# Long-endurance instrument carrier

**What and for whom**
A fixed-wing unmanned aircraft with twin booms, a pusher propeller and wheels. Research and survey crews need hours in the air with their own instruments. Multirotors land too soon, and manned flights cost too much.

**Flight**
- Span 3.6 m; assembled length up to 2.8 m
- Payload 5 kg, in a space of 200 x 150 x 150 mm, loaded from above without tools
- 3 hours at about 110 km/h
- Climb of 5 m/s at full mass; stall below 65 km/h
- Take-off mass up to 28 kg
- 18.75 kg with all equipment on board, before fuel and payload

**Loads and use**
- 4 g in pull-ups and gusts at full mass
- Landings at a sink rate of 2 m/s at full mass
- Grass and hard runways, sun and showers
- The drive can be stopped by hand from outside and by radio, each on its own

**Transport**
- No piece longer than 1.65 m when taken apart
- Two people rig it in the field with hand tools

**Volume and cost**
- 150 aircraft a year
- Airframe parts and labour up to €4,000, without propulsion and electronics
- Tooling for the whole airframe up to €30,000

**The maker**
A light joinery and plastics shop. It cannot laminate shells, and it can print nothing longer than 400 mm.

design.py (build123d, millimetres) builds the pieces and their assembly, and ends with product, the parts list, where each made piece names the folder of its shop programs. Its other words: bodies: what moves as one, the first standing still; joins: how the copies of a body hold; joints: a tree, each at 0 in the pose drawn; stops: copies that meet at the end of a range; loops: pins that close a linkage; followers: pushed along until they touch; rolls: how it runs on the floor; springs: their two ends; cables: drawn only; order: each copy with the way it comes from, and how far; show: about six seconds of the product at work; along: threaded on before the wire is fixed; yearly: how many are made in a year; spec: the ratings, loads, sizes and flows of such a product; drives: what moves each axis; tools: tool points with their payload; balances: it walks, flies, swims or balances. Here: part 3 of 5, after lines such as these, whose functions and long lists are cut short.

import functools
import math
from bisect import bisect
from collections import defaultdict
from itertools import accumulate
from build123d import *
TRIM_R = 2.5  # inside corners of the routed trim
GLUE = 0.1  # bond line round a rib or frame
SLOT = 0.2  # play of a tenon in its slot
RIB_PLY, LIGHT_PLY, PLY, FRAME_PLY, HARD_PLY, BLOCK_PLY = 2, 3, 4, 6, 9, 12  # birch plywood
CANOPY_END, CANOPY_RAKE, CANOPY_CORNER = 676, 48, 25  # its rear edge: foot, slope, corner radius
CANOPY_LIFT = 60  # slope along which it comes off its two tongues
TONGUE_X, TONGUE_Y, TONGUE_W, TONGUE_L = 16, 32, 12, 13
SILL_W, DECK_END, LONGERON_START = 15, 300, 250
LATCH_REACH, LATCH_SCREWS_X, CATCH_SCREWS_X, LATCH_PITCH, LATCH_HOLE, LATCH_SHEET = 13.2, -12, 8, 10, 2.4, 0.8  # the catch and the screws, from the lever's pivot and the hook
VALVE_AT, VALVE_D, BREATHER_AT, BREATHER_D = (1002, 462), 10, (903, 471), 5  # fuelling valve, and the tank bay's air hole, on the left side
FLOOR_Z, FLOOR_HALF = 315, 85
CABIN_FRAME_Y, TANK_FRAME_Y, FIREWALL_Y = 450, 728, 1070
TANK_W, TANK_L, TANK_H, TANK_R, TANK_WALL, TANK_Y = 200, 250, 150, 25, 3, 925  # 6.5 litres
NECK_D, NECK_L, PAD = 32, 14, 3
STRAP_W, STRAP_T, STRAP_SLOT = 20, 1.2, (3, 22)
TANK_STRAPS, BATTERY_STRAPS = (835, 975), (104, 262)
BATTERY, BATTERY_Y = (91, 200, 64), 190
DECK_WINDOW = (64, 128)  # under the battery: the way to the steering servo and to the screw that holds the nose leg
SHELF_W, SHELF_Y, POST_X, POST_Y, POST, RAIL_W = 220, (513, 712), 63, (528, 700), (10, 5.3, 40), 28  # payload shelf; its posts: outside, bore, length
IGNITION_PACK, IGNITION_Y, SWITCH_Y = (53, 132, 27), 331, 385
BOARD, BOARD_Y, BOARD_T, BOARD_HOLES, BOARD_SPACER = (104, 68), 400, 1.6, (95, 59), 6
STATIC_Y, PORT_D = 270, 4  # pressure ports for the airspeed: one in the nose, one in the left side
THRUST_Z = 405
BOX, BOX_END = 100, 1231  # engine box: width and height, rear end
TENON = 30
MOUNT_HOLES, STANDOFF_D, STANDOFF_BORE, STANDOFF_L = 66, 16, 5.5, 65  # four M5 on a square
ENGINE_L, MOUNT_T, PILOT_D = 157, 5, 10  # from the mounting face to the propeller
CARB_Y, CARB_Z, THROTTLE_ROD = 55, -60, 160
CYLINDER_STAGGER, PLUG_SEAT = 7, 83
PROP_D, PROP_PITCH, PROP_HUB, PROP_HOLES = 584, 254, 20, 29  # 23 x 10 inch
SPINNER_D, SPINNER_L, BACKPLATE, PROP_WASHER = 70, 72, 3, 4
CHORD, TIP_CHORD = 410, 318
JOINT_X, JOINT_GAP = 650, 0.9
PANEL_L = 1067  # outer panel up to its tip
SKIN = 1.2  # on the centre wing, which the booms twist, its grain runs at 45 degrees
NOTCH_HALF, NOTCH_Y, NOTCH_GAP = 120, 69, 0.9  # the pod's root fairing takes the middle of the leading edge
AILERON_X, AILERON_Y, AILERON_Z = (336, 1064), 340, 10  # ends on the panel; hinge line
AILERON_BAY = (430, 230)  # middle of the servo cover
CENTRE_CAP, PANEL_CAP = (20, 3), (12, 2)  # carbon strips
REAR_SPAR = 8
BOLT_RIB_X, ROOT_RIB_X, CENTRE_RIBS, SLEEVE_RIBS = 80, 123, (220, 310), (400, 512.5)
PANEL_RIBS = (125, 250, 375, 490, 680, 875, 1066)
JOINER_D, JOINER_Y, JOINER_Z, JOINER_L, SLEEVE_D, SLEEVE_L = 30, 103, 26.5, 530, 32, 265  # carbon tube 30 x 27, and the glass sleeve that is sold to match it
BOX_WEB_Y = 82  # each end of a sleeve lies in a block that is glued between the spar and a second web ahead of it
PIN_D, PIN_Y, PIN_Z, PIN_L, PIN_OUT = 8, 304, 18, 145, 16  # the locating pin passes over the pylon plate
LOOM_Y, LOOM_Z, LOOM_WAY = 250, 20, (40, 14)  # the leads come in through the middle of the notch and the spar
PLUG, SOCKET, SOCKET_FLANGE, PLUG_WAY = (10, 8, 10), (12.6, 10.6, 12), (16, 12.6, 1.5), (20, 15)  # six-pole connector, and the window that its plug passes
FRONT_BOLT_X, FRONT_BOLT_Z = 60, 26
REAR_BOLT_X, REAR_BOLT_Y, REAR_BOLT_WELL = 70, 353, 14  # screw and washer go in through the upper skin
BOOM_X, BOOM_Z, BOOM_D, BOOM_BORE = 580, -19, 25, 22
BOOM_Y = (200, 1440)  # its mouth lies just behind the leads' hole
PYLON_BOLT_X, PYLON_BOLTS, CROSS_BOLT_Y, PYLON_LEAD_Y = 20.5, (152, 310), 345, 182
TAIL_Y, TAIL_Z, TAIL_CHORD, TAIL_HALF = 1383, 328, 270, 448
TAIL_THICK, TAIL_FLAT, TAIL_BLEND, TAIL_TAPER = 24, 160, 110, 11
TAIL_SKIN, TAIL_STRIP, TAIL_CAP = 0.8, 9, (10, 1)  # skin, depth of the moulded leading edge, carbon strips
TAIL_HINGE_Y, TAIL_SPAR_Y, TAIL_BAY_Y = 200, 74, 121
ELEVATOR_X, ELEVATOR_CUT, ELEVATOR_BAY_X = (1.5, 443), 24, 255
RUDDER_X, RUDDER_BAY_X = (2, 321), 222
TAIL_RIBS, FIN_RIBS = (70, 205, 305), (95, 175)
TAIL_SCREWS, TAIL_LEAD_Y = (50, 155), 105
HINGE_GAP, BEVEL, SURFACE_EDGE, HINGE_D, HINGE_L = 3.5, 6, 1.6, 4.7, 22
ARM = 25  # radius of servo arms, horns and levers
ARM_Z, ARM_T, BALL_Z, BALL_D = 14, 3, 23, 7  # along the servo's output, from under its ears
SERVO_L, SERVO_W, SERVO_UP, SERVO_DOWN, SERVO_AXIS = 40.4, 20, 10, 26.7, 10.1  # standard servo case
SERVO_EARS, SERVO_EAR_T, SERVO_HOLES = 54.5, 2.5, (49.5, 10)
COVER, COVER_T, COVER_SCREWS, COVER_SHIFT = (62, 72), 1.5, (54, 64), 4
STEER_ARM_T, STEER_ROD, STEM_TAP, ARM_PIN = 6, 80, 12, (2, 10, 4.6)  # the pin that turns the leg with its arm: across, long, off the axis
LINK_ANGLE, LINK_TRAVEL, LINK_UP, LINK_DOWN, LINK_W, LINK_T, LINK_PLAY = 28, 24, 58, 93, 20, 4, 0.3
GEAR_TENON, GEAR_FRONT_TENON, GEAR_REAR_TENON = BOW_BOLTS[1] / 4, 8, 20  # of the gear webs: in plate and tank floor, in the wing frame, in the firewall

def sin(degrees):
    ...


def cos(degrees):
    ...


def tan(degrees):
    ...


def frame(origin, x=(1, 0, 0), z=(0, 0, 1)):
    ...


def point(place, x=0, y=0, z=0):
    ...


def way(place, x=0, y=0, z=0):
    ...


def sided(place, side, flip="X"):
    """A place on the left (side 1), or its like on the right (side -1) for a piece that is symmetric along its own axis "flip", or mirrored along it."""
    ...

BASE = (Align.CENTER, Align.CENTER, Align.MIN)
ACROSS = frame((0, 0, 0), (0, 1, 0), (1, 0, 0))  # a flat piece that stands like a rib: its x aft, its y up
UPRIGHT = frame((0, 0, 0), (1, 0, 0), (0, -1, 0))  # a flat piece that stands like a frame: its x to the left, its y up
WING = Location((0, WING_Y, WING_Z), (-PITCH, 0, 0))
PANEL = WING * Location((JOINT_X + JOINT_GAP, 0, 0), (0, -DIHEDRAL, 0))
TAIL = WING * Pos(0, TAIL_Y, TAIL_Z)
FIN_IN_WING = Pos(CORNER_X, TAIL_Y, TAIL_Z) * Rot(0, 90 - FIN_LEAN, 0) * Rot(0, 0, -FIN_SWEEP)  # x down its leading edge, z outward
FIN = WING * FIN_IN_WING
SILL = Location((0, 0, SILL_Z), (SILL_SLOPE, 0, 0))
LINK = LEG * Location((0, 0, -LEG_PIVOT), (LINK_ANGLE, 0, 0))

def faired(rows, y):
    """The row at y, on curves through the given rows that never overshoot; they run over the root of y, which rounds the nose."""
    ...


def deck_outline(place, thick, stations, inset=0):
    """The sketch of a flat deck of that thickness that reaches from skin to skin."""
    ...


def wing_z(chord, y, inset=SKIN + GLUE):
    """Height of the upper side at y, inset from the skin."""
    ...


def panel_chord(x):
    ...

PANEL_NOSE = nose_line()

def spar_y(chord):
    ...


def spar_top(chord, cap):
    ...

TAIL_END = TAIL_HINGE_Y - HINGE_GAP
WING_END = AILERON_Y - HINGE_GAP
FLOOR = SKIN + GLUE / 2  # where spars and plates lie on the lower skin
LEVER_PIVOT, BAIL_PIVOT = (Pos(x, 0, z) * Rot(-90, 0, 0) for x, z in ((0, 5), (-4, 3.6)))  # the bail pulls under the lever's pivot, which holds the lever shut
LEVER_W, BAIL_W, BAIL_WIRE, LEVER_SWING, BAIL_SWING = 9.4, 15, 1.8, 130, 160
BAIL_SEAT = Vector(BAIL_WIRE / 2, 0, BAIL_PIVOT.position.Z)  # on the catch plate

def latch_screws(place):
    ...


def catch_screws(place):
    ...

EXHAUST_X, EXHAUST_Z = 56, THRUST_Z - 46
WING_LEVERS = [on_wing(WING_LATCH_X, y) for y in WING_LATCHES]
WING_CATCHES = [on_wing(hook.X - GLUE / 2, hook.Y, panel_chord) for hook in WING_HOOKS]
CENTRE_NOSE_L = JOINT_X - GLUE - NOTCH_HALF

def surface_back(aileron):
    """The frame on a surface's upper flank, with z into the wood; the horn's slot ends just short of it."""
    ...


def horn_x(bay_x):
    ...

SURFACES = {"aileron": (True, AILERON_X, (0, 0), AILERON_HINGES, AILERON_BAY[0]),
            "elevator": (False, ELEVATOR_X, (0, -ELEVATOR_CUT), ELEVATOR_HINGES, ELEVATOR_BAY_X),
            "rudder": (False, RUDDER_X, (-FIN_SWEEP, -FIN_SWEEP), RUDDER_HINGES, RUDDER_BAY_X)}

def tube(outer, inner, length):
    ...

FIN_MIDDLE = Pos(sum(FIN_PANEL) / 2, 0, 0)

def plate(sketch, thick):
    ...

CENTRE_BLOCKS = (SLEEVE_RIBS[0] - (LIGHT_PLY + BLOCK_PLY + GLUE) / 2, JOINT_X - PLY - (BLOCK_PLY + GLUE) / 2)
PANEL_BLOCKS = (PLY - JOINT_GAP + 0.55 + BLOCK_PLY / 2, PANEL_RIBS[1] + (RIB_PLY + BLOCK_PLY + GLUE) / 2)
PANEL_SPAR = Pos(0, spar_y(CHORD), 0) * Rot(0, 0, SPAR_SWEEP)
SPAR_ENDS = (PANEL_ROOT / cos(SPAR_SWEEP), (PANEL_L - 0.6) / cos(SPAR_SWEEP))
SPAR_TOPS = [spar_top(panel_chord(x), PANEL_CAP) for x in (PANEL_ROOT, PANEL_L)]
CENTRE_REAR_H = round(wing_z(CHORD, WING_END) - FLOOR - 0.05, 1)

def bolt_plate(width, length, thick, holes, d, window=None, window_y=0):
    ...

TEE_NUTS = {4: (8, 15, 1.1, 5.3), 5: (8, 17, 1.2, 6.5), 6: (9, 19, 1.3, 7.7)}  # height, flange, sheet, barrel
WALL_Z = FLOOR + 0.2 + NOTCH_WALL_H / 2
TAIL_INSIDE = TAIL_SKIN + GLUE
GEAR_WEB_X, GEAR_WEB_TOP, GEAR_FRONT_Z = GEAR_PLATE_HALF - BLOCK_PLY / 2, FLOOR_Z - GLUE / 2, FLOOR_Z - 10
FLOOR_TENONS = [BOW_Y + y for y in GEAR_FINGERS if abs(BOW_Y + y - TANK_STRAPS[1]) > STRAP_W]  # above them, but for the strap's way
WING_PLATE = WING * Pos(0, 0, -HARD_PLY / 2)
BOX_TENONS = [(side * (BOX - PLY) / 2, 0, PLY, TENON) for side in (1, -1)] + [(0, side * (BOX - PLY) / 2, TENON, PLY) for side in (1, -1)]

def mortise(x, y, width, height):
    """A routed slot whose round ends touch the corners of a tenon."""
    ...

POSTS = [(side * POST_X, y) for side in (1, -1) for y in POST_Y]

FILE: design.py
def make_payload_shelf():
    with BuildSketch() as shelf:
        with Locations((0, sum(SHELF_Y) / 2)):
            RectangleRounded(SHELF_W, SHELF_Y[1] - SHELF_Y[0], 10)
            with GridLocations(58, 90, 4, 2):
                SlotOverall(STRAP_W + 10, 8, rotation=90, mode=Mode.SUBTRACT)  # for the payload's straps
        with Locations(*POSTS):
            Circle(5.5 / 2, mode=Mode.SUBTRACT)
    return plate(shelf.sketch, PLY)


def make_tank_floor():
    with BuildSketch() as floor:
        with Locations((0, (TANK_FRAME_Y + FIREWALL_Y) / 2)):
            Rectangle(2 * FLOOR_HALF, FIREWALL_Y - TANK_FRAME_Y)
        with Locations((0, TANK_Y)):
            with GridLocations(50, 85, 2, 3):
                RectangleRounded(30, 64, 14, mode=Mode.SUBTRACT)
        with Locations(*((side * GEAR_WEB_X, y) for y in FLOOR_TENONS for side in (1, -1))):
            Rectangle(BLOCK_PLY + SLOT, GEAR_TENON + SLOT, mode=Mode.SUBTRACT)
        with Locations((55, FIREWALL_Y), (-55, FIREWALL_Y)):
            Rectangle(TENON, 2 * HARD_PLY)
    return plate(floor.sketch, PLY)


SILL_STATIONS = [k * k for k in range(3, 26)] + [CANOPY_END - 16]
SILL_DECK, CANOPY_RIM = SILL * Pos(0, 0, -LIGHT_PLY / 2), SILL * Pos(0, 0, LIGHT_PLY / 2)


def tongue_slots(z, play):
    """The way of the two slanting tongues through a deck whose middle lies at z."""
    with BuildSketch() as slots:
        with Locations(*((side * TONGUE_X, TONGUE_Y + z / tan(CANOPY_LIFT)) for side in (1, -1))):
            Rectangle(PLY + play, TONGUE_W + LIGHT_PLY / tan(CANOPY_LIFT) + play)
    return slots.sketch

def make_sill():
    """The battery's deck in the nose, and the two rails that the canopy lies on."""
    with BuildSketch() as sill:
        add(deck_outline(SILL_DECK, LIGHT_PLY, SILL_STATIONS))
        add(deck_outline(SILL_DECK, LIGHT_PLY, range(DECK_END, CANOPY_END + 40, 50), SILL_W), mode=Mode.SUBTRACT)
        add(tongue_slots(-LIGHT_PLY / 2, 2 * SLOT), mode=Mode.SUBTRACT)
        with Locations(*((side * (BATTERY[0] + STRAP_SLOT[0] - SLOT) / 2, y) for side in (1, -1) for y in BATTERY_STRAPS)):
            Rectangle(*STRAP_SLOT, mode=Mode.SUBTRACT)
        with Locations((0, sum(BATTERY_STRAPS) / 2)):
            RectangleRounded(*DECK_WINDOW, 10, mode=Mode.SUBTRACT)
    return plate(sill.sketch, LIGHT_PLY)


def make_canopy_frame():
    with BuildSketch() as rim:
        add(deck_outline(CANOPY_RIM, LIGHT_PLY, SILL_STATIONS))
        add(deck_outline(CANOPY_RIM, LIGHT_PLY, [k * k for k in range(7, 28)], SILL_W - 3), mode=Mode.SUBTRACT)
        add(tongue_slots(LIGHT_PLY / 2, SLOT), mode=Mode.SUBTRACT)
    return plate(rim.sketch, LIGHT_PLY)


def make_canopy_tongue():
    half, lean = TONGUE_W / 2, 1 / tan(CANOPY_LIFT)
    with BuildSketch() as tongue:
        Polygon(*((x + lean * z, z) for x, z in ((-half, -TONGUE_L), (half - 3, -TONGUE_L), (half, 3 - TONGUE_L), (half, LIGHT_PLY), (-half, LIGHT_PLY))), align=None)
        with Locations((lean * LIGHT_PLY, LIGHT_PLY)):
            Rectangle(TONGUE_W + 10, 6, align=(Align.CENTER, Align.MIN))
    return plate(tongue.sketch, PLY)


LATCH_PAD = (24, 14)


def make_latch_pad():
    return bolt_plate(*LATCH_PAD, HARD_PLY, [(side * LATCH_PITCH / 2, 0) for side in (1, -1)], 1.6)


def make_cowl_lug():
    return bolt_plate(44, 12, FRAME_PLY, [(14, 0)], 2.1)


RISER = (REAR_BOLT_Y - 20, REAR_BOLT_Y + 20)
BOX_FRONT = FIREWALL_Y + HARD_PLY


def box_wall(height, top=()):
    """A wall of the engine box with a tenon at each end, drawn with y of the pod along x."""
    with BuildSketch() as wall:
        with Locations(((BOX_FRONT + BOX_END) / 2, 0)):
            Rectangle(BOX_END - BOX_FRONT, height)
            Rectangle(BOX_END - BOX_FRONT + 2 * HARD_PLY, TENON)
        if top:
            Polygon(*top, align=None)
            with Locations(((BOX_FRONT + BOX_END) / 2, 0)):
                SlotOverall(104, 54, mode=Mode.SUBTRACT)
    return plate(wall.sketch, PLY)


def make_box_side():
    under = -HARD_PLY - GLUE / 2
    riser = [point(WING, 0, y, z) for y, z in ((RISER[1], -60), (RISER[1], under), (REAR_BOLT_Y + 10, under), (REAR_BOLT_Y + 10, -1), (REAR_BOLT_Y - 10, -1),
                                               (REAR_BOLT_Y - 10, under), (RISER[0], under), (RISER[0] - 20, -60))]
    return box_wall(BOX, [(p.Y, p.Z - THRUST_Z) for p in riser])


def make_box_deck():
    return box_wall(BOX - 2 * PLY)


def make_engine_plate():
    with BuildSketch() as flat:
        RectangleRounded(BOX + 14, BOX + 14, 8)
        for tenon in BOX_TENONS:
            add(mortise(*tenon), mode=Mode.SUBTRACT)
        with GridLocations(MOUNT_HOLES, MOUNT_HOLES, 2, 2):
            Circle(TEE_NUTS[5][3] / 2, mode=Mode.SUBTRACT)
        Circle(20, mode=Mode.SUBTRACT)
    return plate(flat.sketch, HARD_PLY)


def make_wing_seat():
    with BuildSketch() as seat:
        add(deck_outline(WING_PLATE, HARD_PLY, (RISER[0], REAR_BOLT_Y, RISER[1])))
        for side in (1, -1):
            add(mortise(side * (BOX - PLY) / 2, REAR_BOLT_Y, PLY, 20), mode=Mode.SUBTRACT)
        with Locations((0, REAR_BOLT_Y)):
            with GridLocations(2 * REAR_BOLT_X, 0, 2, 1):
                Circle(TEE_NUTS[6][3] / 2, mode=Mode.SUBTRACT)
    return plate(seat.sketch, HARD_PLY)


TANK = Pos(0, TANK_Y, FLOOR_Z + PLY + PAD + TANK_H / 2)


def tank_body(wall=0):
    with BuildPart() as tank:
        Box(TANK_W - 2 * wall, TANK_L - 2 * wall, TANK_H - 2 * wall)
        fillet(tank.edges(), TANK_R - wall)
        with Locations(Pos(0, 10 - TANK_L / 2, 0) * UPRIGHT):
            Cylinder(NECK_D / 2 - wall, NECK_L + 10, align=BASE)
        fillet(tank.edges().filter_by(GeomType.CIRCLE).sort_by_distance((0, wall - TANK_L / 2, 0))[0], 3 + wall)
    return tank.part


def make_fuel_tank():
    with BuildPart() as tank:
        add(tank_body())
        add(tank_body(TANK_WALL), mode=Mode.SUBTRACT)
    return tank.part


def make_tank_pad():
    with BuildSketch() as pad:
        RectangleRounded(TANK_W - 2 * TANK_R, TANK_L - 2 * TANK_R, 10)
    return plate(pad.sketch, PAD)


def make_servo_board():
    with BuildPart() as board:
        with BuildSketch():
            Rectangle(*BOARD)
            with GridLocations(*BOARD_HOLES, 2, 2):
                Circle(3.2 / 2, mode=Mode.SUBTRACT)
        extrude(amount=BOARD_T)
    return board.part


# Standard parts

HEADS = {"ISO4762": {3: (5.5, 3, 2.5), 4: (7, 4, 3), 5: (8.5, 5, 4), 8: (13, 8, 6)},  # head across, high; key
         "ISO7380": {4: (7.6, 2.2, 2.5), 5: (9.5, 2.75, 3), 6: (10.5, 3.3, 4)},
         "TAPPING": {2.2: (4.2, 1.8, 1.6), 2.9: (5.5, 2.4, 2)}}
NUTS = {"ISO10511": {3: (5.5, 4), 4: (7, 5), 5: (8, 6.2), 8: (13, 9.2)}, "ISO4032": {3: (5.5, 2.4), 5: (8, 4.7)}, "ISO4035": {6: (10, 3.2), 8: (13, 4)}}  # across flats, high
SWITCH_LUGS, SWITCH_PIVOT, SWITCH_THROW = (-4.7, 0), 6.9, 25
WASHERS = {5: (5.3, 10, 1), 6: (6.4, 12, 1.6)}
WIDE_WASHER, STOP_PIN_L = (12, 4.3, 1), 30


def make_screw(standard, d, length):
    across, high, key = HEADS[standard][d]
    lead = 0.8 * d if standard == "TAPPING" else 0.12 * d
    top = across / 2 - 0.1 * d if standard == "ISO4762" else 0.62 * key
    with BuildPart() as screw:
        with BuildSketch(Plane.XZ):
            Polygon((0, -length), (d / 2 - lead / 2, -length), (d / 2, lead - length), (d / 2, 0), (across / 2, 0),
                    (across / 2, high * (0.9 if standard == "ISO4762" else 0.3)), (top, high), (0, high), align=None)
        revolve(axis=Axis.Z)
        with BuildSketch(Plane.XY.offset(high)):
            RegularPolygon(key / 2, 6, major_radius=False)
        extrude(amount=-0.55 * high, mode=Mode.SUBTRACT)
    return screw.part


def make_nut(standard, d):
    flats, high = NUTS[standard][d]
    with BuildPart() as nut:
        with BuildSketch():
            RegularPolygon(flats / 2, 6, major_radius=False)
        extrude(amount=0.8 * d if standard == "ISO10511" else high)
        Cylinder(0.47 * flats, high, align=BASE)
        Cylinder(d / 2, high, align=BASE, mode=Mode.SUBTRACT)
    return nut.part


def make_washer(d):
    bore, across, thick = WASHERS[d]
    return tube(across, bore, thick)


def make_tee_nut(d):
    high, flange, sheet, barrel = TEE_NUTS[d]
    with BuildPart() as nut:
        Cylinder(flange / 2, sheet, align=BASE)  # without the prongs that bite into the wood
        with Locations((0, 0, sheet - high)):
            Cylinder(barrel / 2, high, align=BASE)
            Cylinder(d / 2, high, align=BASE, mode=Mode.SUBTRACT)
    return nut.part


def make_rivet():
    with BuildPart() as rivet:
        with BuildSketch(Plane.XZ):
            with BuildLine():
                Polyline((3.5, 0), (2, 0), (2, -2 * LINK_T), (3.5, -2 * LINK_T))
                RadiusArc((0, 2.4), (3.5, 0), 3.75)
                RadiusArc((3.5, -2 * LINK_T), (0, -2 * LINK_T - 2.4), 3.75)
                Line((0, 2.4), (0, -2 * LINK_T - 2.4))
            make_face()
        revolve(axis=Axis.Z)
    return rivet.part


def make_rod(d, length):
    with BuildPart() as rod:
        Cylinder(d / 2, length, align=(Align.CENTER, Align.CENTER, Align.MAX))
        chamfer(rod.edges().filter_by(GeomType.CIRCLE), 0.1 * d)
    return rod.part


def slotted_pin(d, length):
    with BuildPart() as pin:
        add(tube(d, 0.6 * d, length).moved(Pos(0, 0, -length)))
        with Locations((0.4 * d, 0, -length / 2)):
            Box(d / 3, 0.12 * d, length, mode=Mode.SUBTRACT)
    return pin.part


def make_spring_pin():
    return slotted_pin(*ARM_PIN[:2])


def make_stop_pin():
    return slotted_pin(4, STOP_PIN_L)


def make_switch_case():
    with BuildPart() as case:
        Box(13.2, 7.9, 9.7, align=(Align.CENTER, Align.CENTER, Align.MAX))
        with Locations(*((x, 0, -9.7) for x in SWITCH_LUGS)):
            Box(2, 0.8, 8.4)
        add(tube(6, 4.2, 9))
    return case.part


def make_switch_lever():
    with BuildPart() as toggle:
        Sphere(2.06)
        with Locations(Rot(0, -SWITCH_THROW / 2, 0)):
            Cone(1, 1.5, 12.6, align=BASE)
    return toggle.part


# Bought units

SERVO_MIDDLE = SERVO_AXIS - SERVO_L / 2
EAR_HOLES = [(SERVO_MIDDLE + x * SERVO_HOLES[0] / 2, y * SERVO_HOLES[1] / 2) for x in (1, -1) for y in (1, -1)]
SERVO_LEAD = (SERVO_AXIS, 0, 4 - SERVO_DOWN)
ROD_END, ROD_THREAD, BALL_TOP = 22, 8, 3  # from the ball's centre: end of the shank, start of its thread, seat of the screw


def make_servo_case():
    with BuildPart() as case:
        with BuildSketch(Plane.XY.offset(-SERVO_DOWN)):
            with Locations((SERVO_MIDDLE, 0)):
                RectangleRounded(SERVO_L, SERVO_W, 1)
        extrude(amount=SERVO_DOWN + SERVO_UP)
        with BuildSketch():
            with Locations((SERVO_MIDDLE, 0)):
                RectangleRounded(SERVO_EARS, SERVO_W, 1.6)
            with Locations(*EAR_HOLES):
                Circle(2.4 / 2, mode=Mode.SUBTRACT)  # the bore of its eyelets
        extrude(amount=SERVO_EAR_T)
        with Locations((0, 0, SERVO_UP), (-8, 0, SERVO_UP)):
            Cylinder(6.5, 1.6, align=BASE)
        with Locations((0, 0, SERVO_UP - 8)):
            Cylinder(3, 10, align=BASE, mode=Mode.SUBTRACT)
    return case.part


def lever(hub, spindle, foot):
    """An arm along -y on a spindle that reaches down to z = foot."""
    with BuildPart() as arm:
        with BuildSketch(Plane.XY.offset(ARM_Z)):
            Polygon((-hub, 0), (-3.6, -ARM), (3.6, -ARM), (hub, 0), align=None)
            with Locations((0, -ARM)):
                Circle(3.6)
                Circle(3.1 / 2, mode=Mode.SUBTRACT)
        extrude(amount=ARM_T)
        with Locations((0, 0, SERVO_UP + 1.7)):
            Cylinder(hub, ARM_Z + ARM_T - SERVO_UP - 1.7, align=BASE)
        with Locations((0, 0, foot)):
            Cylinder(spindle / 2, ARM_Z + ARM_T + 1.5 - foot, align=BASE)
    return arm.part


def make_servo_arm():
    return lever(5.5, 5.9, SERVO_UP - 7.9)


def make_link_ball():
    seat, waist = ARM_Z + ARM_T - BALL_Z, 2.6
    neck = math.sqrt((BALL_D / 2) ** 2 - waist ** 2)
    with BuildPart() as ball:
        with BuildSketch(Plane.XZ):
            with BuildLine():
                Polyline((neck, waist), (neck, BALL_TOP), (1.53, BALL_TOP), (1.53, seat), (3.2, seat), (neck, -waist))
                RadiusArc((neck, waist), (neck, -waist), BALL_D / 2)
            make_face()
        revolve(axis=Axis.Z)
    return ball.part


def make_link_socket():
    with BuildPart() as socket:
        Cylinder(5, 4)
        with Locations(Pos(4, 0, 0) * Rot(0, 90, 0)):
            Cylinder(2.8, ROD_END - 4, align=BASE)
        with Locations(Pos(ROD_THREAD, 0, 0) * Rot(0, 90, 0)):
            Cylinder(3 / 2, ROD_END, align=BASE, mode=Mode.SUBTRACT)
        Sphere(BALL_D / 2 + 0.04, mode=Mode.SUBTRACT)
    return socket.part


def hinge_half(fixed):
    """Half of a pinned hinge: the pin lies along x, the fixed shank ahead of it."""
    side = -1 if fixed else 1
    with BuildPart() as half:
        with BuildSketch(Plane.YZ):
            with Locations((side * 1.5, 0)):
                SlotCenterToCenter(3, 3.2)
        extrude(amount=1.7 if fixed else 0.6, both=True)
        if fixed:
            Box(1.35, 4.8, 4, mode=Mode.SUBTRACT)
        with Locations(ACROSS):
            Cylinder(0.6 if fixed else 0.64, 3.4, mode=Mode.ADD if fixed else Mode.SUBTRACT)
        with Locations(Pos(0, side * 2.4, 0) * Rot(-side * 90, 0, 0)):
            Cylinder(HINGE_D / 2, HINGE_L - 2.4, align=BASE)
    return half.part


def make_hinge_fork():
    return hinge_half(True)


def make_hinge_tongue():
    return hinge_half(False)


def plug_nose(play=0):
    """The plug's section; one corner is cut off as its key."""
    with BuildSketch() as section:
        Rectangle(PLUG[0] + play, PLUG[1] + play)
        chamfer(section.vertices().sort_by_distance((PLUG[0], -PLUG[1]))[0], 2)
    return section.sketch


BARB_Z = -5


def make_lead_plug():
    """In the socket's frame; without its contacts"""
    mouth, top = SOCKET_FLANGE[2], PLUG[1] / 2
    with BuildPart() as plug:
        extrude(Pos(0, 0, mouth) * plug_nose(), -PLUG[2])
        chamfer(plug.edges().group_by(Axis.Z)[0], 0.5)
        with Locations((0, 0, mouth)):
            Box(PLUG[0] + 1, PLUG[1] + 1, PLUG[2], align=BASE)
        with BuildSketch(Plane.YZ):
            Polygon((top, BARB_Z - 2), (top + 0.6, BARB_Z), (top + 0.6, BARB_Z + 0.5), (top, BARB_Z + 0.5), align=None)
        extrude(amount=2, both=True)
    return plug.part


def make_lead_socket():
    """Its flange lies on z = 0 and takes the push of the plug."""
    with BuildPart() as socket:
        Box(*SOCKET, align=(Align.CENTER, Align.CENTER, Align.MAX))
        with BuildSketch():
            RectangleRounded(*SOCKET_FLANGE[:2], 2)
        extrude(amount=SOCKET_FLANGE[2])
        extrude(Pos(0, 0, SOCKET_FLANGE[2]) * plug_nose(SLOT), -PLUG[2] - SLOT, mode=Mode.SUBTRACT)
        with Locations((0, SOCKET[1] / 2, BARB_Z - 0.8)):
            Box(4.4, 4, 2.8, mode=Mode.SUBTRACT)  # the latch's window
    return socket.part


THROTTLE_X = 4
SPARK_THREAD, SPARK_BODY, SPARK_CAP = (10, 8.6), (9, 30), (20, 35)  # across and long; the spark plug is a CM-6, M10 x 1


def make_engine():
    """Crankcase, two finned cylinders with their mufflers, and the carburettor; y runs aft from its mounting face."""
    with BuildPart() as engine:
        with BuildSketch(Plane.XZ):
            RectangleRounded(MOUNT_HOLES + 16, MOUNT_HOLES + 16, 8)
            with GridLocations(MOUNT_HOLES, MOUNT_HOLES, 2, 2):
                Circle(5.3 / 2, mode=Mode.SUBTRACT)
        extrude(amount=-MOUNT_T)
        with BuildSketch():
            Polygon((0, MOUNT_T), (31, MOUNT_T), (31, 95), (20, 112), (18, ENGINE_L - 20.2), (8.54, ENGINE_L - 20.2), (8.54, 100), (0, 100), align=None)
        revolve(axis=Axis.Y)
        for side in (1, -1):
            with Locations(Pos(0, CARB_Y + side * CYLINDER_STAGGER, 0) * Rot(0, side * 90, 0)):
                Cylinder(21, 80, align=BASE)
                Cylinder(9, PLUG_SEAT, align=BASE)
                with Locations(*((0, 0, z) for z in range(36, 82, 5))):
                    Cylinder(27, 1.6, align=BASE)
                with Locations((0, 0, PLUG_SEAT)):
                    Hole(SPARK_THREAD[0] / 2, SPARK_THREAD[1] + 2)
            with Locations((side * EXHAUST_X, CARB_Y + side * CYLINDER_STAGGER, -26)):
                Box(22, 26, 16)
            with Locations(Pos(side * EXHAUST_X, 22, EXHAUST_Z - THRUST_Z) * Rot(-90, 0, 0)):
                Cylinder(17, 72, align=BASE)
                Cylinder(7, 126, align=BASE)
                with Locations((0, 0, 72)):
                    Cylinder(6, 54, align=BASE, mode=Mode.SUBTRACT)
        with Locations((0, CARB_Y, CARB_Z + 10)):
            Box(31, 36, 46)
        with Locations((0, CARB_Y, CARB_Z - 19)):
            Cylinder(11, 10, align=BASE)
            Cylinder(9, 10, align=BASE, mode=Mode.SUBTRACT)
        with Locations(Pos(0, CARB_Y, CARB_Z) * ACROSS):
            Cylinder(2.54, 32, mode=Mode.SUBTRACT)
    return engine.part


def make_spark_plug():
    with BuildPart() as plug:
        with BuildSketch():
            RegularPolygon(14 / 2, 6, major_radius=False)
        extrude(amount=7)
        Cylinder(SPARK_THREAD[0] / 2, SPARK_THREAD[1], align=(Align.CENTER, Align.CENTER, Align.MAX))
        Cylinder(SPARK_BODY[0] / 2, SPARK_BODY[1], align=BASE)
    return plug.part


def make_plug_cap():
    with BuildPart() as cap:
        with Locations((0, 0, 1)):
            Cylinder(SPARK_CAP[0] / 2, SPARK_CAP[1] - 1, align=BASE)
        fillet(cap.edges().sort_by(Axis.Z)[-1], 4)
        Cylinder(8.3, 7, align=BASE, mode=Mode.SUBTRACT)
        Cylinder(SPARK_BODY[0] / 2 - 0.1, SPARK_BODY[1] + 0.5, align=BASE, mode=Mode.SUBTRACT)
    return cap.part


def make_throttle_lever():
    return lever(4.5, 5, -18)


PROP_SCREWS = [(PROP_HOLES / 2 * cos(a), PROP_HOLES / 2 * sin(a)) for a in range(45, 360, 90)]
PROP_STACK = BACKPLATE + PROP_HUB + PROP_WASHER


def make_crankshaft():
    """The end that shows, with its hub; z runs aft from the hub's face."""
    with BuildPart() as shaft:
        with BuildSketch(Plane.XZ):
            Polygon((0, 100.2 - ENGINE_L), (8.5, 100.2 - ENGINE_L), (8.5, -20), (22, -20), (22, 0), (PILOT_D / 2 - 0.03, 0), (PILOT_D / 2 - 0.03, PROP_STACK),
                    (2.5, PROP_STACK), (2.5, 5), (0, 5), align=None)
        revolve(axis=Axis.Z)
        with Locations(*PROP_SCREWS):
            Hole(5 / 2, 17)
    return shaft.part


def prop_disc(d, thick):
    with BuildPart() as disc:
        add(tube(d, PILOT_D, thick))
        with Locations(*PROP_SCREWS):
            Cylinder(5.3 / 2, thick, align=BASE, mode=Mode.SUBTRACT)
    return disc.part


BLADE = ((20, 26, 0.5), (45, 29, 0.34), (90, 44, 0.17), (150, 47, 0.12), (220, 38, 0.1), (270, 25, 0.09), (PROP_D / 2, 11, 0.1))  # radius, chord, thickness


def make_propeller():
    """Pushes towards -z when it turns right-handed about z."""
    def section(r, chord, thick):
        angle = math.degrees(math.atan(PROP_PITCH / (2 * math.pi * r))) * (1 - math.exp(-(r / 38) ** 2))
        nose, tail = (chord / 2, 0), (-chord / 2, 0)
        sides = [Edge.make_three_point_arc(nose, (0, -0.8 * thick * chord / (1 + thick)), tail), Edge.make_three_point_arc(tail, (0, 0.2 * thick * chord), nose)]
        return Pos(r, 0, PROP_HUB / 2 + 2) * Rot(-angle, 0, 0) * ACROSS * Wire(sides)
    radii = [BLADE[0][0] + (PROP_D / 2 - BLADE[0][0]) * k / 14 for k in range(15)]
    blade = Solid.make_loft([section(r, *faired(BLADE, r)) for r in radii])
    with BuildPart() as propeller:
        add(prop_disc(50, PROP_HUB))
        with PolarLocations(0, 2):
            add(blade)
    return propeller.part


def make_spinner_backplate():
    return prop_disc(SPINNER_D, BACKPLATE)


def make_propeller_washer():
    return prop_disc(44, PROP_WASHER)


SPINNER_SEAT = SPINNER_L - 9


def make_spinner():
    r, post = SPINNER_D / 2, PROP_STACK - BACKPLATE  # its centre post stands on the crankshaft's end
    with BuildPart() as cone:
        with BuildSketch(Plane.XZ):
            with BuildLine():
                TangentArc((r, 0), (5.5, SPINNER_L), tangent=(0, 1))
                Polyline((5.5, SPINNER_L), (4.5, SPINNER_L), (4.5, SPINNER_SEAT), (2.65, SPINNER_SEAT), (2.65, post), (5, post), (5, SPINNER_SEAT - 3), (13.5, SPINNER_SEAT - 3))
                TangentArc((r - 1.5, 0), (13.5, SPINNER_SEAT - 3), tangent=(0, 1))
                Line((r - 1.5, 0), (r, 0))
            make_face()
        revolve(axis=Axis.Z)
        Box(2 * SPINNER_D, 31, PROP_HUB + 2, align=BASE, mode=Mode.SUBTRACT)
    return cone.part


AVIONICS = {"Autopilot": (44, 84, 16), "Regulator": (36, 60, 18), "Telemetry radio": (28, 53, 11), "Receiver": (26, 47, 14), "Satellite receiver": (46, 46, 14),
            "Ignition module": (70, 50, 22), "Ignition battery": IGNITION_PACK, "Ignition cut-off": (20, 42, 10), "Flight battery": BATTERY,
            "Airspeed sensor": (20, 28, 10), "Telemetry antenna": (11, 84, 3)}


def make_unit(name):
    width, length, high = AVIONICS[name]
    with BuildPart() as case:
        with BuildSketch():
            RectangleRounded(width, length, 3)
        extrude(amount=high)
        chamfer(case.edges().group_by(Axis.Z)[-1], 1)
    return case.part


def strap(inside):
    with BuildSketch() as loop:
        add(offset(inside, STRAP_T))
        add(inside, mode=Mode.SUBTRACT)
    return plate(loop.sketch, STRAP_W)


def make_battery_strap():
    return strap(Pos(0, (BATTERY[2] - LIGHT_PLY) / 2) * Rectangle(BATTERY[0], BATTERY[2] + LIGHT_PLY))


def make_ignition_strap():
    return strap(Pos(0, (IGNITION_PACK[2] - PLY) / 2) * Rectangle(IGNITION_PACK[1], IGNITION_PACK[2] + PLY))


def make_tank_strap():
    """About the tank's middle; it passes under the floor."""
    corner, centre = Vector(FLOOR_HALF, FLOOR_Z - TANK.position.Z), Vector(TANK_W / 2 - TANK_R, TANK_R - TANK_H / 2)
    turn = math.degrees(math.atan2((corner - centre).Y, (corner - centre).X) + math.acos(TANK_R / (corner - centre).length))
    touch = centre + Vector(cos(turn), sin(turn)) * TANK_R
    with BuildSketch() as inside:
        RectangleRounded(TANK_W, TANK_H, TANK_R)
        Polygon((-corner.X, corner.Y), (corner.X, corner.Y), (touch.X, touch.Y), (-touch.X, touch.Y), align=None)
    return strap(inside.sketch)


STOPPER_TUBES, TUBE_D, TUBE_OUT = ((7, -4), (0, 8), (-7, -4)), 4, 16  # feed, vent and filler
RISER_BEND, RISER_SLOPE, RISER_TOP = 35, 40, TANK_H / 2 - TANK_WALL - 3  # the vent tube is bent up to the tank's roof


def make_tank_stopper():
    vent = STOPPER_TUBES[1][1]
    with BuildPart() as stopper:
        Cylinder(NECK_D / 2, 4, align=BASE)
        Cylinder(NECK_D / 2 - TANK_WALL + 0.2, NECK_L, align=(Align.CENTER, Align.CENTER, Align.MAX))
        with Locations(*STOPPER_TUBES):
            Cylinder(TUBE_D / 2, 2 * TUBE_OUT)
            Cylinder(TUBE_D / 2 - 0.5, 2 * TUBE_OUT, mode=Mode.SUBTRACT)
        with BuildLine(Plane.YZ) as riser:
            FilletPolyline((vent, -TUBE_OUT), (vent, -RISER_BEND), (RISER_TOP, -RISER_BEND - (RISER_TOP - vent) / tan(RISER_SLOPE)), radius=3 * TUBE_D)
        with BuildSketch(Plane.XY.offset(-TUBE_OUT)):
            with Locations((0, vent)):
                Circle(TUBE_D / 2)
                Circle(TUBE_D / 2 - 0.5, mode=Mode.SUBTRACT)
        sweep(path=riser.line)
    return stopper.part


PICKUP_D, PICKUP_L, BARB_L = 10, 22, 8


def make_fuel_pickup():
    """The weight on the end of the feed hose; it follows the petrol round the tank's floor."""
    with BuildPart() as weight:
        Cylinder(PICKUP_D / 2, PICKUP_L, align=(Align.CENTER, Align.CENTER, Align.MAX))
        chamfer(weight.edges().filter_by(GeomType.CIRCLE), 1.5)
        Cylinder(TUBE_D / 2, BARB_L, align=BASE)
        Hole(1.2)
    return weight.part


VALVE_BODY, VALVE_BUSH, VALVE_BARB = (14, 13), 5, (-15, 0, -8)


def make_fuel_valve():
    """Its shoulder lies on z = 0 inside the skin; the filler's nozzle opens it. Drawn shut"""
    with BuildPart() as valve:
        Cylinder(VALVE_BODY[0] / 2, VALVE_BODY[1], align=(Align.CENTER, Align.CENTER, Align.MAX))
        add(tube(VALVE_D, 6, VALVE_BUSH))
        with Locations(Pos(VALVE_BARB) * ACROSS):
            Cylinder(TUBE_D / 2, BARB_L + 2, align=BASE)
            Cylinder(1.2, BARB_L + 2, align=BASE, mode=Mode.SUBTRACT)
    return valve.part


def make_valve_ring():
    with BuildPart() as ring:
        add(tube(VALVE_BODY[0] + 2, VALVE_D, 3))
        chamfer(ring.edges().filter_by(GeomType.CIRCLE).group_by(Axis.Z)[-1].sort_by(SortBy.RADIUS)[-1], 1)
    return ring.part


PORT_L = 12


def make_pressure_port():
    with BuildPart() as fitting:
        with BuildSketch(Plane.XZ):
            Polygon((0.6, 0.6), (3, 0.6), (4, 0), (PORT_D / 2, 0), (PORT_D / 2, -4), (1.3, -4), (1.3, -PORT_L), (0.6, -PORT_L), align=None)
        revolve(axis=Axis.Z)
    return fitting.part


def make_latch_base():
    """x runs from the lever's pivot towards the catch plate."""
    wide, ear = LEVER_W - 2 * LATCH_SHEET - 0.3, 2.4
    with BuildPart() as base:
        with BuildSketch():
            with Locations((ear, 0)):
                RectangleRounded(24, wide, 0.5, align=(Align.MAX, Align.CENTER))
            with Locations(*latch_screws(Location())):
                Circle(LATCH_HOLE / 2, mode=Mode.SUBTRACT)
        extrude(amount=LATCH_SHEET)
        with BuildSketch(Plane.XZ.offset(wide / 2), Plane.XZ.offset(LATCH_SHEET - wide / 2)):
            Rectangle(2 * ear, LEVER_PIVOT.position.Z, align=(Align.CENTER, Align.MIN))
            with Locations((0, LEVER_PIVOT.position.Z)):
                Circle(ear)
        extrude(amount=-LATCH_SHEET)
        with Locations(LEVER_PIVOT):
            Cylinder(1, LEVER_W + 0.6)
    return base.part


def make_latch_lever():
    pivot, eye, top = LEVER_PIVOT.position, BAIL_PIVOT.position, 8.6
    with BuildPart() as lever:
        with BuildSketch(Plane.XZ):
            with BuildLine():
                Polyline((0, 2 * pivot.Z - top), (eye.X - 2, 2 * pivot.Z - top), (-25, top - 2), (-25, top), (0, top))
                ThreePointArc((0, top), (top - pivot.Z, pivot.Z), (0, 2 * pivot.Z - top))
            make_face()
            with Locations((pivot.X, pivot.Z)):
                Circle(1.05, mode=Mode.SUBTRACT)
            with Locations((eye.X, eye.Z)):
                Circle(BAIL_WIRE / 2 + 0.05, mode=Mode.SUBTRACT)
        extrude(amount=LEVER_W / 2, both=True)
        with Locations((0, 0, top - LATCH_SHEET)):
            Box(60, LEVER_W - 2 * LATCH_SHEET, top, align=(Align.CENTER, Align.CENTER, Align.MAX), mode=Mode.SUBTRACT)
        with BuildSketch():
            with Locations((LATCH_SCREWS_X, 0)):
                SlotCenterToCenter(LATCH_PITCH, 5)
        extrude(amount=top, mode=Mode.SUBTRACT)
    return lever.part


def make_latch_bail():
    eye, half, end = BAIL_PIVOT.position, (BAIL_W - BAIL_WIRE) / 2, LATCH_REACH + BAIL_WIRE / 2
    stub = LEVER_W / 2 - LATCH_SHEET
    with BuildPart() as bail:
        with BuildLine(Plane.XY.offset(eye.Z)) as wire:
            FilletPolyline((eye.X, stub), (eye.X, half), (end, half), (end, -half), (eye.X, -half), (eye.X, -stub), radius=1.6)
        with BuildSketch(Plane(wire.line @ 0, z_dir=wire.line % 0)):
            Circle(BAIL_WIRE / 2)
        sweep(path=wire.line)
    return bail.part


def make_catch_plate():
    """The bail bears on its hook at x = 0."""
    top, curl = BAIL_PIVOT.position.Z + 0.6, BAIL_WIRE / 2 + 0.3
    with BuildPart() as catch:
        with BuildSketch():
            with Locations((-LATCH_SHEET, 0)):
                RectangleRounded(12.5, 16, 2, align=(Align.MIN, Align.CENTER))
            with Locations(*catch_screws(Location())):
                Circle(LATCH_HOLE / 2, mode=Mode.SUBTRACT)
        extrude(amount=LATCH_SHEET)
        with BuildSketch(Plane.XZ):
            with BuildLine():
                Polyline((0, top), (0, 0), (-LATCH_SHEET, 0), (-LATCH_SHEET, top))
                RadiusArc((-LATCH_SHEET, top), (curl, top + curl + LATCH_SHEET), curl + LATCH_SHEET)
                Line((curl, top + curl + LATCH_SHEET), (curl, top + curl))
                RadiusArc((0, top), (curl, top + curl), curl)
            make_face()
        extrude(amount=3.5, both=True)
    return catch.part


BOLT_D, BOLT_DROP, BOLT_THROW = 4, 4.2, 12


def make_bolt_housing():
    """Hangs under z = 0; x runs aft."""
    with BuildPart() as housing:
        with Locations((-2, 0, 0)):
            Box(40, 10, BOLT_DROP + 2.5, align=(Align.CENTER, Align.CENTER, Align.MAX))
        with Locations(Pos(2, 0, 1 - BOLT_DROP) * Rot(0, 90, 0)):
            Cylinder(BOLT_D / 2 + 0.05, 42, mode=Mode.SUBTRACT)
        with BuildSketch():
            SlotCenterToCenter(BOLT_THROW, 3.1)
        extrude(amount=1 - BOLT_DROP, mode=Mode.SUBTRACT)
    return housing.part


def make_slide_bolt():
    """Drawn back; slid aft, it enters the root fairing's keeper."""
    with BuildPart() as bolt:
        with Locations(Pos(-6 - BOLT_THROW, 0, 1 - BOLT_DROP) * Rot(0, 90, 0)):
            Cylinder(BOLT_D / 2, 35.5, align=BASE)
        with Locations((-BOLT_THROW / 2, 0, 1 - BOLT_DROP)):
            Cylinder(1.5, 10, align=BASE)
            with Locations((0, 0, 6.5)):
                Cylinder(2.6, 3.5, align=BASE)
    return bolt.part


# Where each copy sits, what holds it, and the order of assembly

PLACES, BODIES = defaultdict(list), defaultdict(list, airframe=[])
JOINS, JOINTS, LOOPS, FOLLOWERS, DRIVES = [], [], [], [], []
SIDES = {1: "Left", -1: "Right"}
X, Y, Z = (Vector(v) for v in ((1, 0, 0), (0, 1, 0), (0, 0, 1)))
HERE, OVER = Location(), Rot(180, 0, 0)
SERVO_TORQUE, SERVO_SPEED = 2, 375  # N m at stall, degrees a second


def xyz(v, side=1):
    return [round(side * v.X, 6), round(v.Y, 6), round(v.Z, 6)]


def copies(piece, shape):
    return [place * shape for place in PLACES[piece]]


class Bench:
    """A sub-assembly. Places and ways are given in its base frame as on the left side; side -1 builds it on the right."""

    def __init__(self, name, base=HERE, side=1, body=None):
        self.name, self.base, self.side, self.body, self.steps = name, base, side, body, []

    def at(self, place):
        return xyz((self.base * place).position, self.side)

    def along(self, v):
        return xyz(way(self.base, *v), self.side)

    def place(self, piece, place, flip="X", body=None):
        PLACES[piece].append(sided(self.base * place, self.side, flip))
        name = f"{piece}-{len(PLACES[piece])}"
        if body or self.body:
            BODIES[body or self.body].append(name)
        return name

    def step(self, names, way_in=None, **words):
        """way_in leads from the place outward: one move, or a list of them."""
        if isinstance(way_in, list):
            words["path"] = [self.along(move) for move in way_in]
        elif way_in is not None:
            words.update({"from": self.along(way_in.normalized()), "travel": round(way_in.length)})
        self.steps.append({"put": list(names), **words})

    def put(self, piece, places, way_in=None, to=(), by="glue", flip="X", body=None, **words):
        names = [self.place(piece, place, flip, body) for place in (places if isinstance(places, list) else [places])]
        JOINS.extend([name, other, by] for name in names for other in to)
        self.step(names, way_in, **words)
        return names if isinstance(places, list) else names[0]

    def flat(self, piece, places, way_in=None, to=(), **words):
        return self.put(piece, places, way_in, to, flip="Z", **words)

    def fasten(self, piece, places, travel, **words):
        """Screws, nuts and washers come along their own axis."""
        places = places if isinstance(places, list) else [places]
        return self.put(piece, places, way(places[0], z=travel), **words)

    def take(self, other, way_in, **words):
        self.steps.append({"group": other.name, "steps": other.steps})
        self.step(["@" + other.name], way_in, **words)

    def hinge(self, name, on, place, turn=None, axis=Z, **words):
        """A joint that moves the body of the same name; on the right side it turns as the left one's mirror image."""
        axis = [self.side * c for c in self.along(way(place, *axis))]
        JOINTS.append({"name": name, "type": "hinge", "on": on, "moves": name, "at": self.at(place), "axis": axis, **({"range": turn} if turn else {}), **words})


def with_tee_nuts(bench, piece, place, d, holes, way_in, to, thick=HARD_PLY):
    """A plate with its tee nuts driven into its +z face and set in epoxy."""
    nutted = Bench(f"{piece.lower()} {len(PLACES[piece]) + 1}", bench.base * place, bench.side)
    name = nutted.flat(piece, HERE)
    nutted.fasten(f"Tee nut M{d}", [Pos(x, y, thick / 2) for x, y in holes], 20, to=[name])
    JOINS.extend([name, other, "glue"] for other in to)
    bench.take(nutted, way_in)
    return name


def mount_servo(bench, name, servo, way_in):
    """The servo, its arm and the four screws through its ears."""
    unit = [bench.place("Servo case", servo, "Y"), bench.place("Servo arm", servo, body=f"{name} arm")]
    bench.step(unit, way_in)
    bench.fasten("Servo screw", [servo * Pos(x, y, SERVO_EAR_T) for x, y in EAR_HOLES], 30)
    DRIVES.append({"joint": name, "by": unit, "rated": SERVO_TORQUE / 2, "peak": SERVO_TORQUE, "speed": SERVO_SPEED})


def servo_blocks(servo):
    return [servo * Pos(SERVO_MIDDLE + side * SERVO_HOLES[0] / 2, 0, 0) for side in (1, -1)]


def link_up(bench, name, servo, crank, rod, turn, way_in=None, tapped=False):
    """A pushrod from the servo's arm to a lever of the same length on the body "name"; both frames have z along the axes."""
    balls = [place * Pos(0, -ARM, BALL_Z) for place in (servo, crank)]
    run, axis = balls[1].position - balls[0].position, way(servo, z=1)
    bodies = (f"{name} arm", name)
    link = Bench(f"{name} link", bench.base, bench.side, f"{name} rod")
    link.put(f"Pushrod {rod}", frame(balls[0].position + run.normalized() * (run.length + rod) / 2, axis, run))
    for ball, body, inward in zip(balls, bodies, (run, -run)):
        end = frame(ball.position, inward, axis)
        link.put("Pushrod nut", end * Pos(ROD_END, 0, 0) * ACROSS, inward.normalized() * -30)
        link.step([link.place("Link socket", end, "Y"), link.place("Link ball", end, body=body)], inward.normalized() * -30)
    bench.take(link, way_in or axis * 30)
    for ball, body in zip(balls, bodies):
        through = not (tapped and body == name)
        bench.fasten("Link screw" if through else "Steering link screw, thread lock", ball * Pos(0, 0, BALL_TOP), 20, body=body)
        if through:
            bench.put("Lock nut M3", ball * Pos(0, 0, ARM_Z - BALL_Z) * OVER, [axis * -7, *(way_in[1:] if isinstance(way_in, list) else [way(ball, y=-60)])], body=body)
    bench.hinge(f"{name} arm", "airframe", servo)
    bench.hinge(f"{name} rod", f"{name} arm", balls[0])
    bench.hinge(name, "airframe", crank * Pos(0, 0, ARM_Z), [-turn, turn])
    LOOPS.append({"between": [f"{name} rod", name], "at": bench.at(balls[1]), "axis": bench.along(axis)})


THROWS = {"aileron": 20, "elevator": 20, "rudder": 25, "steering": 30, "throttle": 37.5}
BAYS = {"aileron": Pos(*AILERON_BAY, SKIN + GLUE / 2), "elevator": Pos(ELEVATOR_BAY_X, TAIL_BAY_Y, TAIL_SKIN + GLUE / 2 - TAIL_THICK / 2),
        "rudder": Pos(RUDDER_BAY_X, TAIL_BAY_Y, TAIL_SKIN + GLUE / 2 - TAIL_THICK / 2)}  # on the cover's inner face
BAY_SERVO = Pos(COVER_SHIFT, -SERVO_MIDDLE, SERVO_W / 2) * ACROSS

def fit_surface(bench, kind, spar):
    """Hinges a control surface to its spar, and screws in its servo."""
    aileron, ends, mitres, hinges, bay_x = SURFACES[kind]
    name = f"{SIDES[bench.side].lower()} {kind}"
    line, bay = Pos(0, AILERON_Y, AILERON_Z) if aileron else Pos(0, TAIL_HINGE_Y, 0), BAYS[kind]
    flap = Bench(name, bench.base * line, bench.side, name)
    strip = flap.put(name.capitalize(), HERE)
    flap.flat("Aileron horn" if aileron else "Tail horn", Pos(horn_x(bay_x), 0, 0) * ACROSS, way(surface_back(aileron), z=40), [strip])
    for x in hinges:
        fork, tongue = flap.place("Hinge fork", Pos(x, 0, 0), body="airframe"), flap.place("Hinge tongue", Pos(x, 0, 0))
        flap.step([fork, tongue], Y * -40)
        JOINS.extend([[fork, spar, "glue"], [tongue, strip, "glue"]])
    bench.take(flap, Y * 90)
    hatch = Bench(f"{name} servo", bench.base * bay, bench.side)
    cover = hatch.flat("Servo cover", Pos(0, 0, -COVER_T / 2))
    hatch.put("Servo block", servo_blocks(BAY_SERVO), Z * 30, [cover])
    mount_servo(hatch, name, BAY_SERVO, Z * 50)
    bench.take(hatch, Z * -60)
    bench.fasten("Cover screw", [bay * Pos(x * COVER_SCREWS[0] / 2, y * COVER_SCREWS[1] / 2, -COVER_T) * OVER for x in (1, -1) for y in (1, -1)], 20)
    link_up(bench, name, bay * BAY_SERVO, line * Pos(bay_x + COVER_SHIFT, 0, 0) * ACROSS, 80 if aileron else 50, THROWS[kind])


def on_right(bench):
    """The same bench, for what sits on the right of a sub-assembly that spans both sides."""
    other = Bench(bench.name, bench.base, -1)
    other.steps = bench.steps
    return other


WING_SOCKET = Pos(JOINT_X, LOOM_Y, LOOM_Z) * ACROSS


def fit_catch(bench, place):
    """A latch's catch plate, screwed through the skin into its pad."""
    catch = bench.put("Catch plate", place, way(place, z=20), flip="Y")
    bench.fasten("Latch screw", [screw * Pos(0, 0, LATCH_SHEET) for screw in catch_screws(place)], 20)
    return catch


def fit_latch(bench, name, place, hook, catch):
    """A toggle latch, shut on the catch plate that lies at "hook"."""
    pull = point((place * BAIL_PIVOT).inverse() * hook, *BAIL_SEAT)
    bail = place * BAIL_PIVOT * Rot(0, 0, math.degrees(math.atan2(pull.Y, pull.X))) * BAIL_PIVOT.inverse()
    unit = [bench.place("Latch base", place, "Y"), bench.place("Latch lever", place, "Y", f"{name} lever"), bench.place("Latch bail", bail, "Y", f"{name} bail")]
    bench.step(unit, [way(place, x=2.4), way(place, z=20)])
    bench.fasten("Latch screw", [screw * Pos(0, 0, LATCH_SHEET) for screw in latch_screws(place)], 20)
    bench.hinge(f"{name} lever", "airframe", place * LEVER_PIVOT, [0, LEVER_SWING], holds_by=[unit[2], catch])
    bench.hinge(f"{name} bail", f"{name} lever", place * BAIL_PIVOT, [0, BAIL_SWING], -Z)
    FOLLOWERS.append({"joint": f"{name} bail", "between": [unit[2], catch], "toward": -1})  # it lies on the catch plate until a finger lifts it off


def wing_pad(place, chord=lambda x: CHORD):
    """The place sunk until a latch's pad lies against the upper skin's inside."""
    corners = [point(place, u * LATCH_PAD[0] / 2, v * LATCH_PAD[1] / 2) for u in (1, -1) for v in (1, -1)]
    return place * Pos(0, 0, min(point(place.inverse(), p.X, p.Y, wing_z(chord(p.X), p.Y)).Z for p in corners) - HARD_PLY / 2)


def centre_wing():
    wing = Bench("centre wing", WING)
    halves, y, middle = (wing, on_right(wing)), spar_y(CHORD), sum(PYLON_BOLTS) / 2
    lower = wing.put("Centre lower skin", HERE)
    low_cap = wing.put("Centre spar cap", Pos(0, y, FLOOR + CENTRE_CAP[1] / 2), Z * 60, [lower])
    web = wing.flat("Centre spar web", Pos(0, y, 0) * UPRIGHT, Z * 60, [low_cap])
    rear = wing.put("Centre rear spar", Pos(0, WING_END - REAR_SPAR / 2, FLOOR + CENTRE_REAR_H / 2), Z * 60, [lower])
    wing.flat("Wing bolt plate", Pos(0, REAR_BOLT_Y, FLOOR + FRAME_PLY / 2), Z * 60, [lower, rear])
    hanger = Bench("wing hanger", WING)
    wall = with_tee_nuts(hanger, "Notch wall", Pos(0, NOTCH_Y + HARD_PLY / 2, WALL_Z) * UPRIGHT * Rot(0, 180, 0), 6,
                         [(side * FRONT_BOLT_X, FRONT_BOLT_Z - WALL_Z) for side in (1, -1)], None, [])
    ribs = hanger.flat("Bolt rib", [Pos(side * BOLT_RIB_X, 0, 0) * ACROSS for side in (1, -1)], Y * 30, [wall, lower, web, rear])
    ribs += [hanger.flat("Rib doubler", Pos(side * (BOLT_RIB_X + FRAME_PLY + GLUE / 2), 0, 0) * ACROSS, X * (side * 30), [rib, lower]) for side, rib in zip((1, -1), ribs)]
    ribs += [hanger.flat("Root rib", Pos(side * ROOT_RIB_X, 0, 0) * ACROSS, X * (side * 30), [wall, lower, web, rear]) for side in (1, -1)]
    wing.take(hanger, Z * 60)
    boxes, sockets = [], []
    for half in halves:
        front = half.flat("Centre box web", Pos(0, BOX_WEB_Y - LIGHT_PLY / 2, 0) * UPRIGHT, Z * 60, [lower])
        ribs += half.flat("Centre rib", [Pos(x, 0, 0) * ACROSS for x in CENTRE_RIBS], Z * 60, [lower, web, rear])
        bearers = half.flat("Sleeve rib", [Pos(x, 0, 0) * ACROSS for x in SLEEVE_RIBS], Z * 60, [lower, web, front, rear])
        blocks = half.flat("Centre joiner block", [Pos(x, 0, 0) * ACROSS for x in CENTRE_BLOCKS], Z * 60, [lower, web, front])
        JOINS.append([blocks[0], bearers[0], "glue"])
        boxes.append((front, bearers, blocks))
    top_cap = wing.put("Centre spar cap", Pos(0, y, spar_top(CHORD, CENTRE_CAP) - CENTRE_CAP[1] / 2), Z * 60, [web, *boxes[0][2], *boxes[1][2]])
    for half, (front, bearers, blocks) in zip(halves, boxes):
        holes = [(x, y - middle) for x in (PYLON_BOLT_X, -PYLON_BOLT_X) for y in PYLON_BOLTS]
        seat = with_tee_nuts(half, "Pylon plate", Pos(BOOM_X, middle, FLOOR + BLOCK_PLY / 2), 4, holes, Z * 60, [lower, bearers[1]], BLOCK_PLY)
        nose = half.put("Centre leading edge", Pos(NOTCH_HALF + CENTRE_NOSE_L / 2, 0, 0), [Vector(0, -12, 4), Z * 60], [lower])
        end = half.flat("Joint rib", Pos(JOINT_X - PLY / 2, 0, 0) * ACROSS, X * 30, [lower, low_cap, top_cap, web, rear, seat, blocks[1]])
        half.put("Joiner sleeve", Pos(JOINT_X - SLEEVE_L, JOINER_Y, JOINER_Z) * ACROSS, X * (SLEEVE_L + 10), [end, *bearers, *blocks])
        sockets.append(half.put("Lead socket", WING_SOCKET, X * 30, [end]))
        ribs += [nose, front, end, *bearers, *blocks]
    top = Bench("centre wing top", WING)
    upper = top.put("Centre upper skin", HERE)
    for half in (top, on_right(top)):
        for place in WING_LEVERS:
            half.flat("Latch pad", wing_pad(place * Pos(LATCH_SCREWS_X, 0, 0)), way(place, z=-30), [upper])
    JOINS.extend([upper, other, "glue"] for other in (*ribs, top_cap, rear, lower))
    wing.take(top, Z * 60)
    return wing, sockets


def outer_panel(side):
    hand = SIDES[side]
    panel, level = Bench(f"{hand.lower()} panel", PANEL, side), PANEL.inverse() * WING
    lower = panel.put(f"{hand} lower skin", HERE)
    run, rise = sum(SPAR_ENDS) / 2, math.degrees(math.atan((SPAR_TOPS[0] - SPAR_TOPS[1]) / (SPAR_ENDS[1] - SPAR_ENDS[0])))
    low_cap = panel.put("Panel spar cap", PANEL_SPAR * Pos(run, 0, FLOOR + PANEL_CAP[1] / 2), Z * 60, [lower])
    web = panel.flat("Panel spar web", PANEL_SPAR * UPRIGHT, Z * 60, [low_cap])
    front = panel.flat("Panel box web", Pos(0, BOX_WEB_Y - LIGHT_PLY / 2, 0) * UPRIGHT, Z * 60, [lower])
    ribs = [panel.flat(f"Panel rib {k}", Pos(x, 0, 0) * ACROSS, Z * 60, [lower, web] + [front] * (x < SLEEVE_L)) for k, x in enumerate(PANEL_RIBS, 1)]
    blocks = [panel.flat(f"{which} joiner block", Pos(x, 0, 0) * ACROSS, Z * 60, [lower, web, front]) for which, x in zip(("Inner", "Outer"), PANEL_BLOCKS)]
    JOINS.append([blocks[1], ribs[1], "glue"])
    top_cap = panel.put("Panel spar cap", PANEL_SPAR * Pos(run, 0, sum(SPAR_TOPS) / 2 - PANEL_CAP[1] / 2) * Rot(0, rise, 0), Z * 60, [web])
    nose = panel.put(f"{hand} leading edge", PANEL_NOSE, [Vector(0, -12, 4), Z * 60], [lower])
    rear = panel.flat("Panel rear spar", Pos(0, WING_END - REAR_SPAR / 2, 0) * UPRIGHT, Z * 60, [lower])
    panel.flat("Aileron rib", Pos(AILERON_X[0] - 2 - TRIM_R - LIGHT_PLY / 2, 0, 0) * ACROSS, Z * 60, [lower, rear])
    panel.flat("Servo frame", BAYS["aileron"] * Pos(0, 0, FRAME_PLY / 2), Z * 60, [lower])
    inward = way(level, x=-1)
    root = panel.flat("Panel root rib", level * Pos(JOINT_X + PLY / 2, 0, 0) * ACROSS, inward * 30, [lower, web, blocks[0]])
    sleeve = panel.put("Joiner sleeve", level * Pos(JOINT_X, JOINER_Y, JOINER_Z) * ACROSS, inward * (SLEEVE_L + 10), [root, *blocks, *ribs[:2]])
    panel.put("Locating pin", level * Pos(JOINT_X - PIN_OUT + PIN_L, PIN_Y, PIN_Z) * ACROSS, inward * PIN_L, [root, ribs[0]])
    top = Bench(f"{hand.lower()} panel top", PANEL, side)
    upper = top.put(f"{hand} upper skin", HERE)
    for place in WING_CATCHES:
        top.flat("Latch pad", wing_pad(place * Pos(CATCH_SCREWS_X, 0, 0) * Rot(0, 0, 90), panel_chord), way(place, z=-30), [upper])
    JOINS.extend([upper, other, "glue"] for other in (nose, root, front, *ribs, *blocks, top_cap, rear, lower))
    panel.take(top, Z * 60)
    catches = [fit_catch(panel, place) for place in WING_CATCHES]
    panel.put(f"{hand} tip", Pos(PANEL_L, 0, 0), X * 30, ribs[-1:])
    panel.put("Wing joiner", level * Pos(JOINT_X - JOINER_L / 2, JOINER_Y, JOINER_Z) * ACROSS, inward * (JOINER_L / 2 + 10), [sleeve])
    fit_surface(panel, "aileron", rear)
    return panel, catches


BOOM_MOUTH = Pos(BOOM_X, BOOM_Y[0], BOOM_Z) * UPRIGHT
TAIL_SOCKET = Pos(TAIL_HALF, TAIL_LEAD_Y, 0) * ACROSS


def tail_frame(bench, part, middle, skin, rib_places):
    """Leading edge, capped spar and ribs of a fin or the tailplane, on their first skin; gives the web, and what the second skin is glued to."""
    cap = TAIL_THICK / 2 - TAIL_INSIDE - TAIL_CAP[1] / 2
    nose = bench.put(f"{part} leading edge", middle, Z * 40, [skin])
    low_cap = bench.put(f"{part} spar cap", middle * Pos(0, TAIL_SPAR_Y, -cap), Z * 40, [skin])
    web = bench.flat(f"{part} spar", Pos(0, TAIL_SPAR_Y, 0) * UPRIGHT, Z * 40, [low_cap])
    ribs = bench.flat("Tail rib", [Pos(x, 0, 0) * ACROSS for x in rib_places], Z * 40, [skin, web])
    return web, [nose, bench.put(f"{part} spar cap", middle * Pos(0, TAIL_SPAR_Y, cap), Z * 40, [web]), *ribs]


def fin(side):
    hand, level = SIDES[side], FIN_IN_WING.inverse()
    fin = Bench(f"{hand.lower()} fin", FIN, side)
    inner = fin.put(f"{hand} fin inner skin", HERE)
    spar, ribs = tail_frame(fin, "Fin", FIN_MIDDLE, inner, FIN_RIBS)
    rear = fin.flat("Fin rear spar", Pos(0, TAIL_END - REAR_SPAR / 2, 0) * UPRIGHT, Z * 40, [inner])
    fin.flat("Servo frame", BAYS["rudder"] * Pos(0, 0, FRAME_PLY / 2), Z * 40, [inner])
    root, cap = fin.put(f"{hand} fin root", level, X * 40, [inner, spar]), fin.put(f"{hand} fin cap", level, X * -40, [inner, spar])
    fin.put("Fin outer skin", FIN_MIDDLE, Z * 40, [root, cap, *ribs, rear])
    boom = fin.put("Boom", level * BOOM_MOUTH * OVER, way(level, y=-130), [root])
    holder = fin.put("Socket holder", level * BOOM_MOUTH, way(level, y=-30), [boom])
    socket = fin.put("Lead socket", level * BOOM_MOUTH, way(level, y=-30), [holder])
    fin.put("Lead plug", level * BOOM_MOUTH, way(level, y=-30), [socket], "snap")  # mated by hand behind the pylon, before the boom goes in
    fit_surface(fin, "rudder", rear)
    return fin


def tail():
    plane = Bench("tail", TAIL)
    halves = (plane, on_right(plane))
    lower = plane.put("Tailplane lower skin", HERE)
    spar, ribs = tail_frame(plane, "Tailplane", HERE, lower, [side * x for x in TAIL_RIBS for side in (1, -1)])
    rear = plane.flat("Tailplane rear spar", Pos(0, TAIL_END - REAR_SPAR / 2, 0) * UPRIGHT, Z * 40, [lower])
    for half in halves:
        half.flat("Servo frame", BAYS["elevator"] * Pos(0, 0, FRAME_PLY / 2), Z * 40, [lower])
        end = Pos(TAIL_HALF - HARD_PLY / 2, 0, 0) * ACROSS * OVER
        ribs.append(with_tee_nuts(half, "Tailplane end rib", end, 4, [(y, 0) for y in TAIL_SCREWS], Z * 40, [lower, spar, rear]))
        socket = half.put("Lead socket", TAIL_SOCKET, X * 30, ribs[-1:])
        half.put("Lead plug", TAIL_SOCKET, X * 30, [socket], "snap")  # mated by hand on the fin's slack lead, before the fin goes on
    plane.put("Tailplane upper skin", HERE, Z * 40, [*ribs, rear])
    for half in halves:
        fit_surface(half, "elevator", rear)
    for half in halves:
        half.take(fin(half.side), X * 200)
        half.fasten("Tail screw, nylon patch", [Pos(TAIL_HALF + 4, y, 0) * ACROSS for y in TAIL_SCREWS], 50)
    return plane


NOSE_AXLE = LINK * Pos(0, 0, -LINK_DOWN) * ACROSS
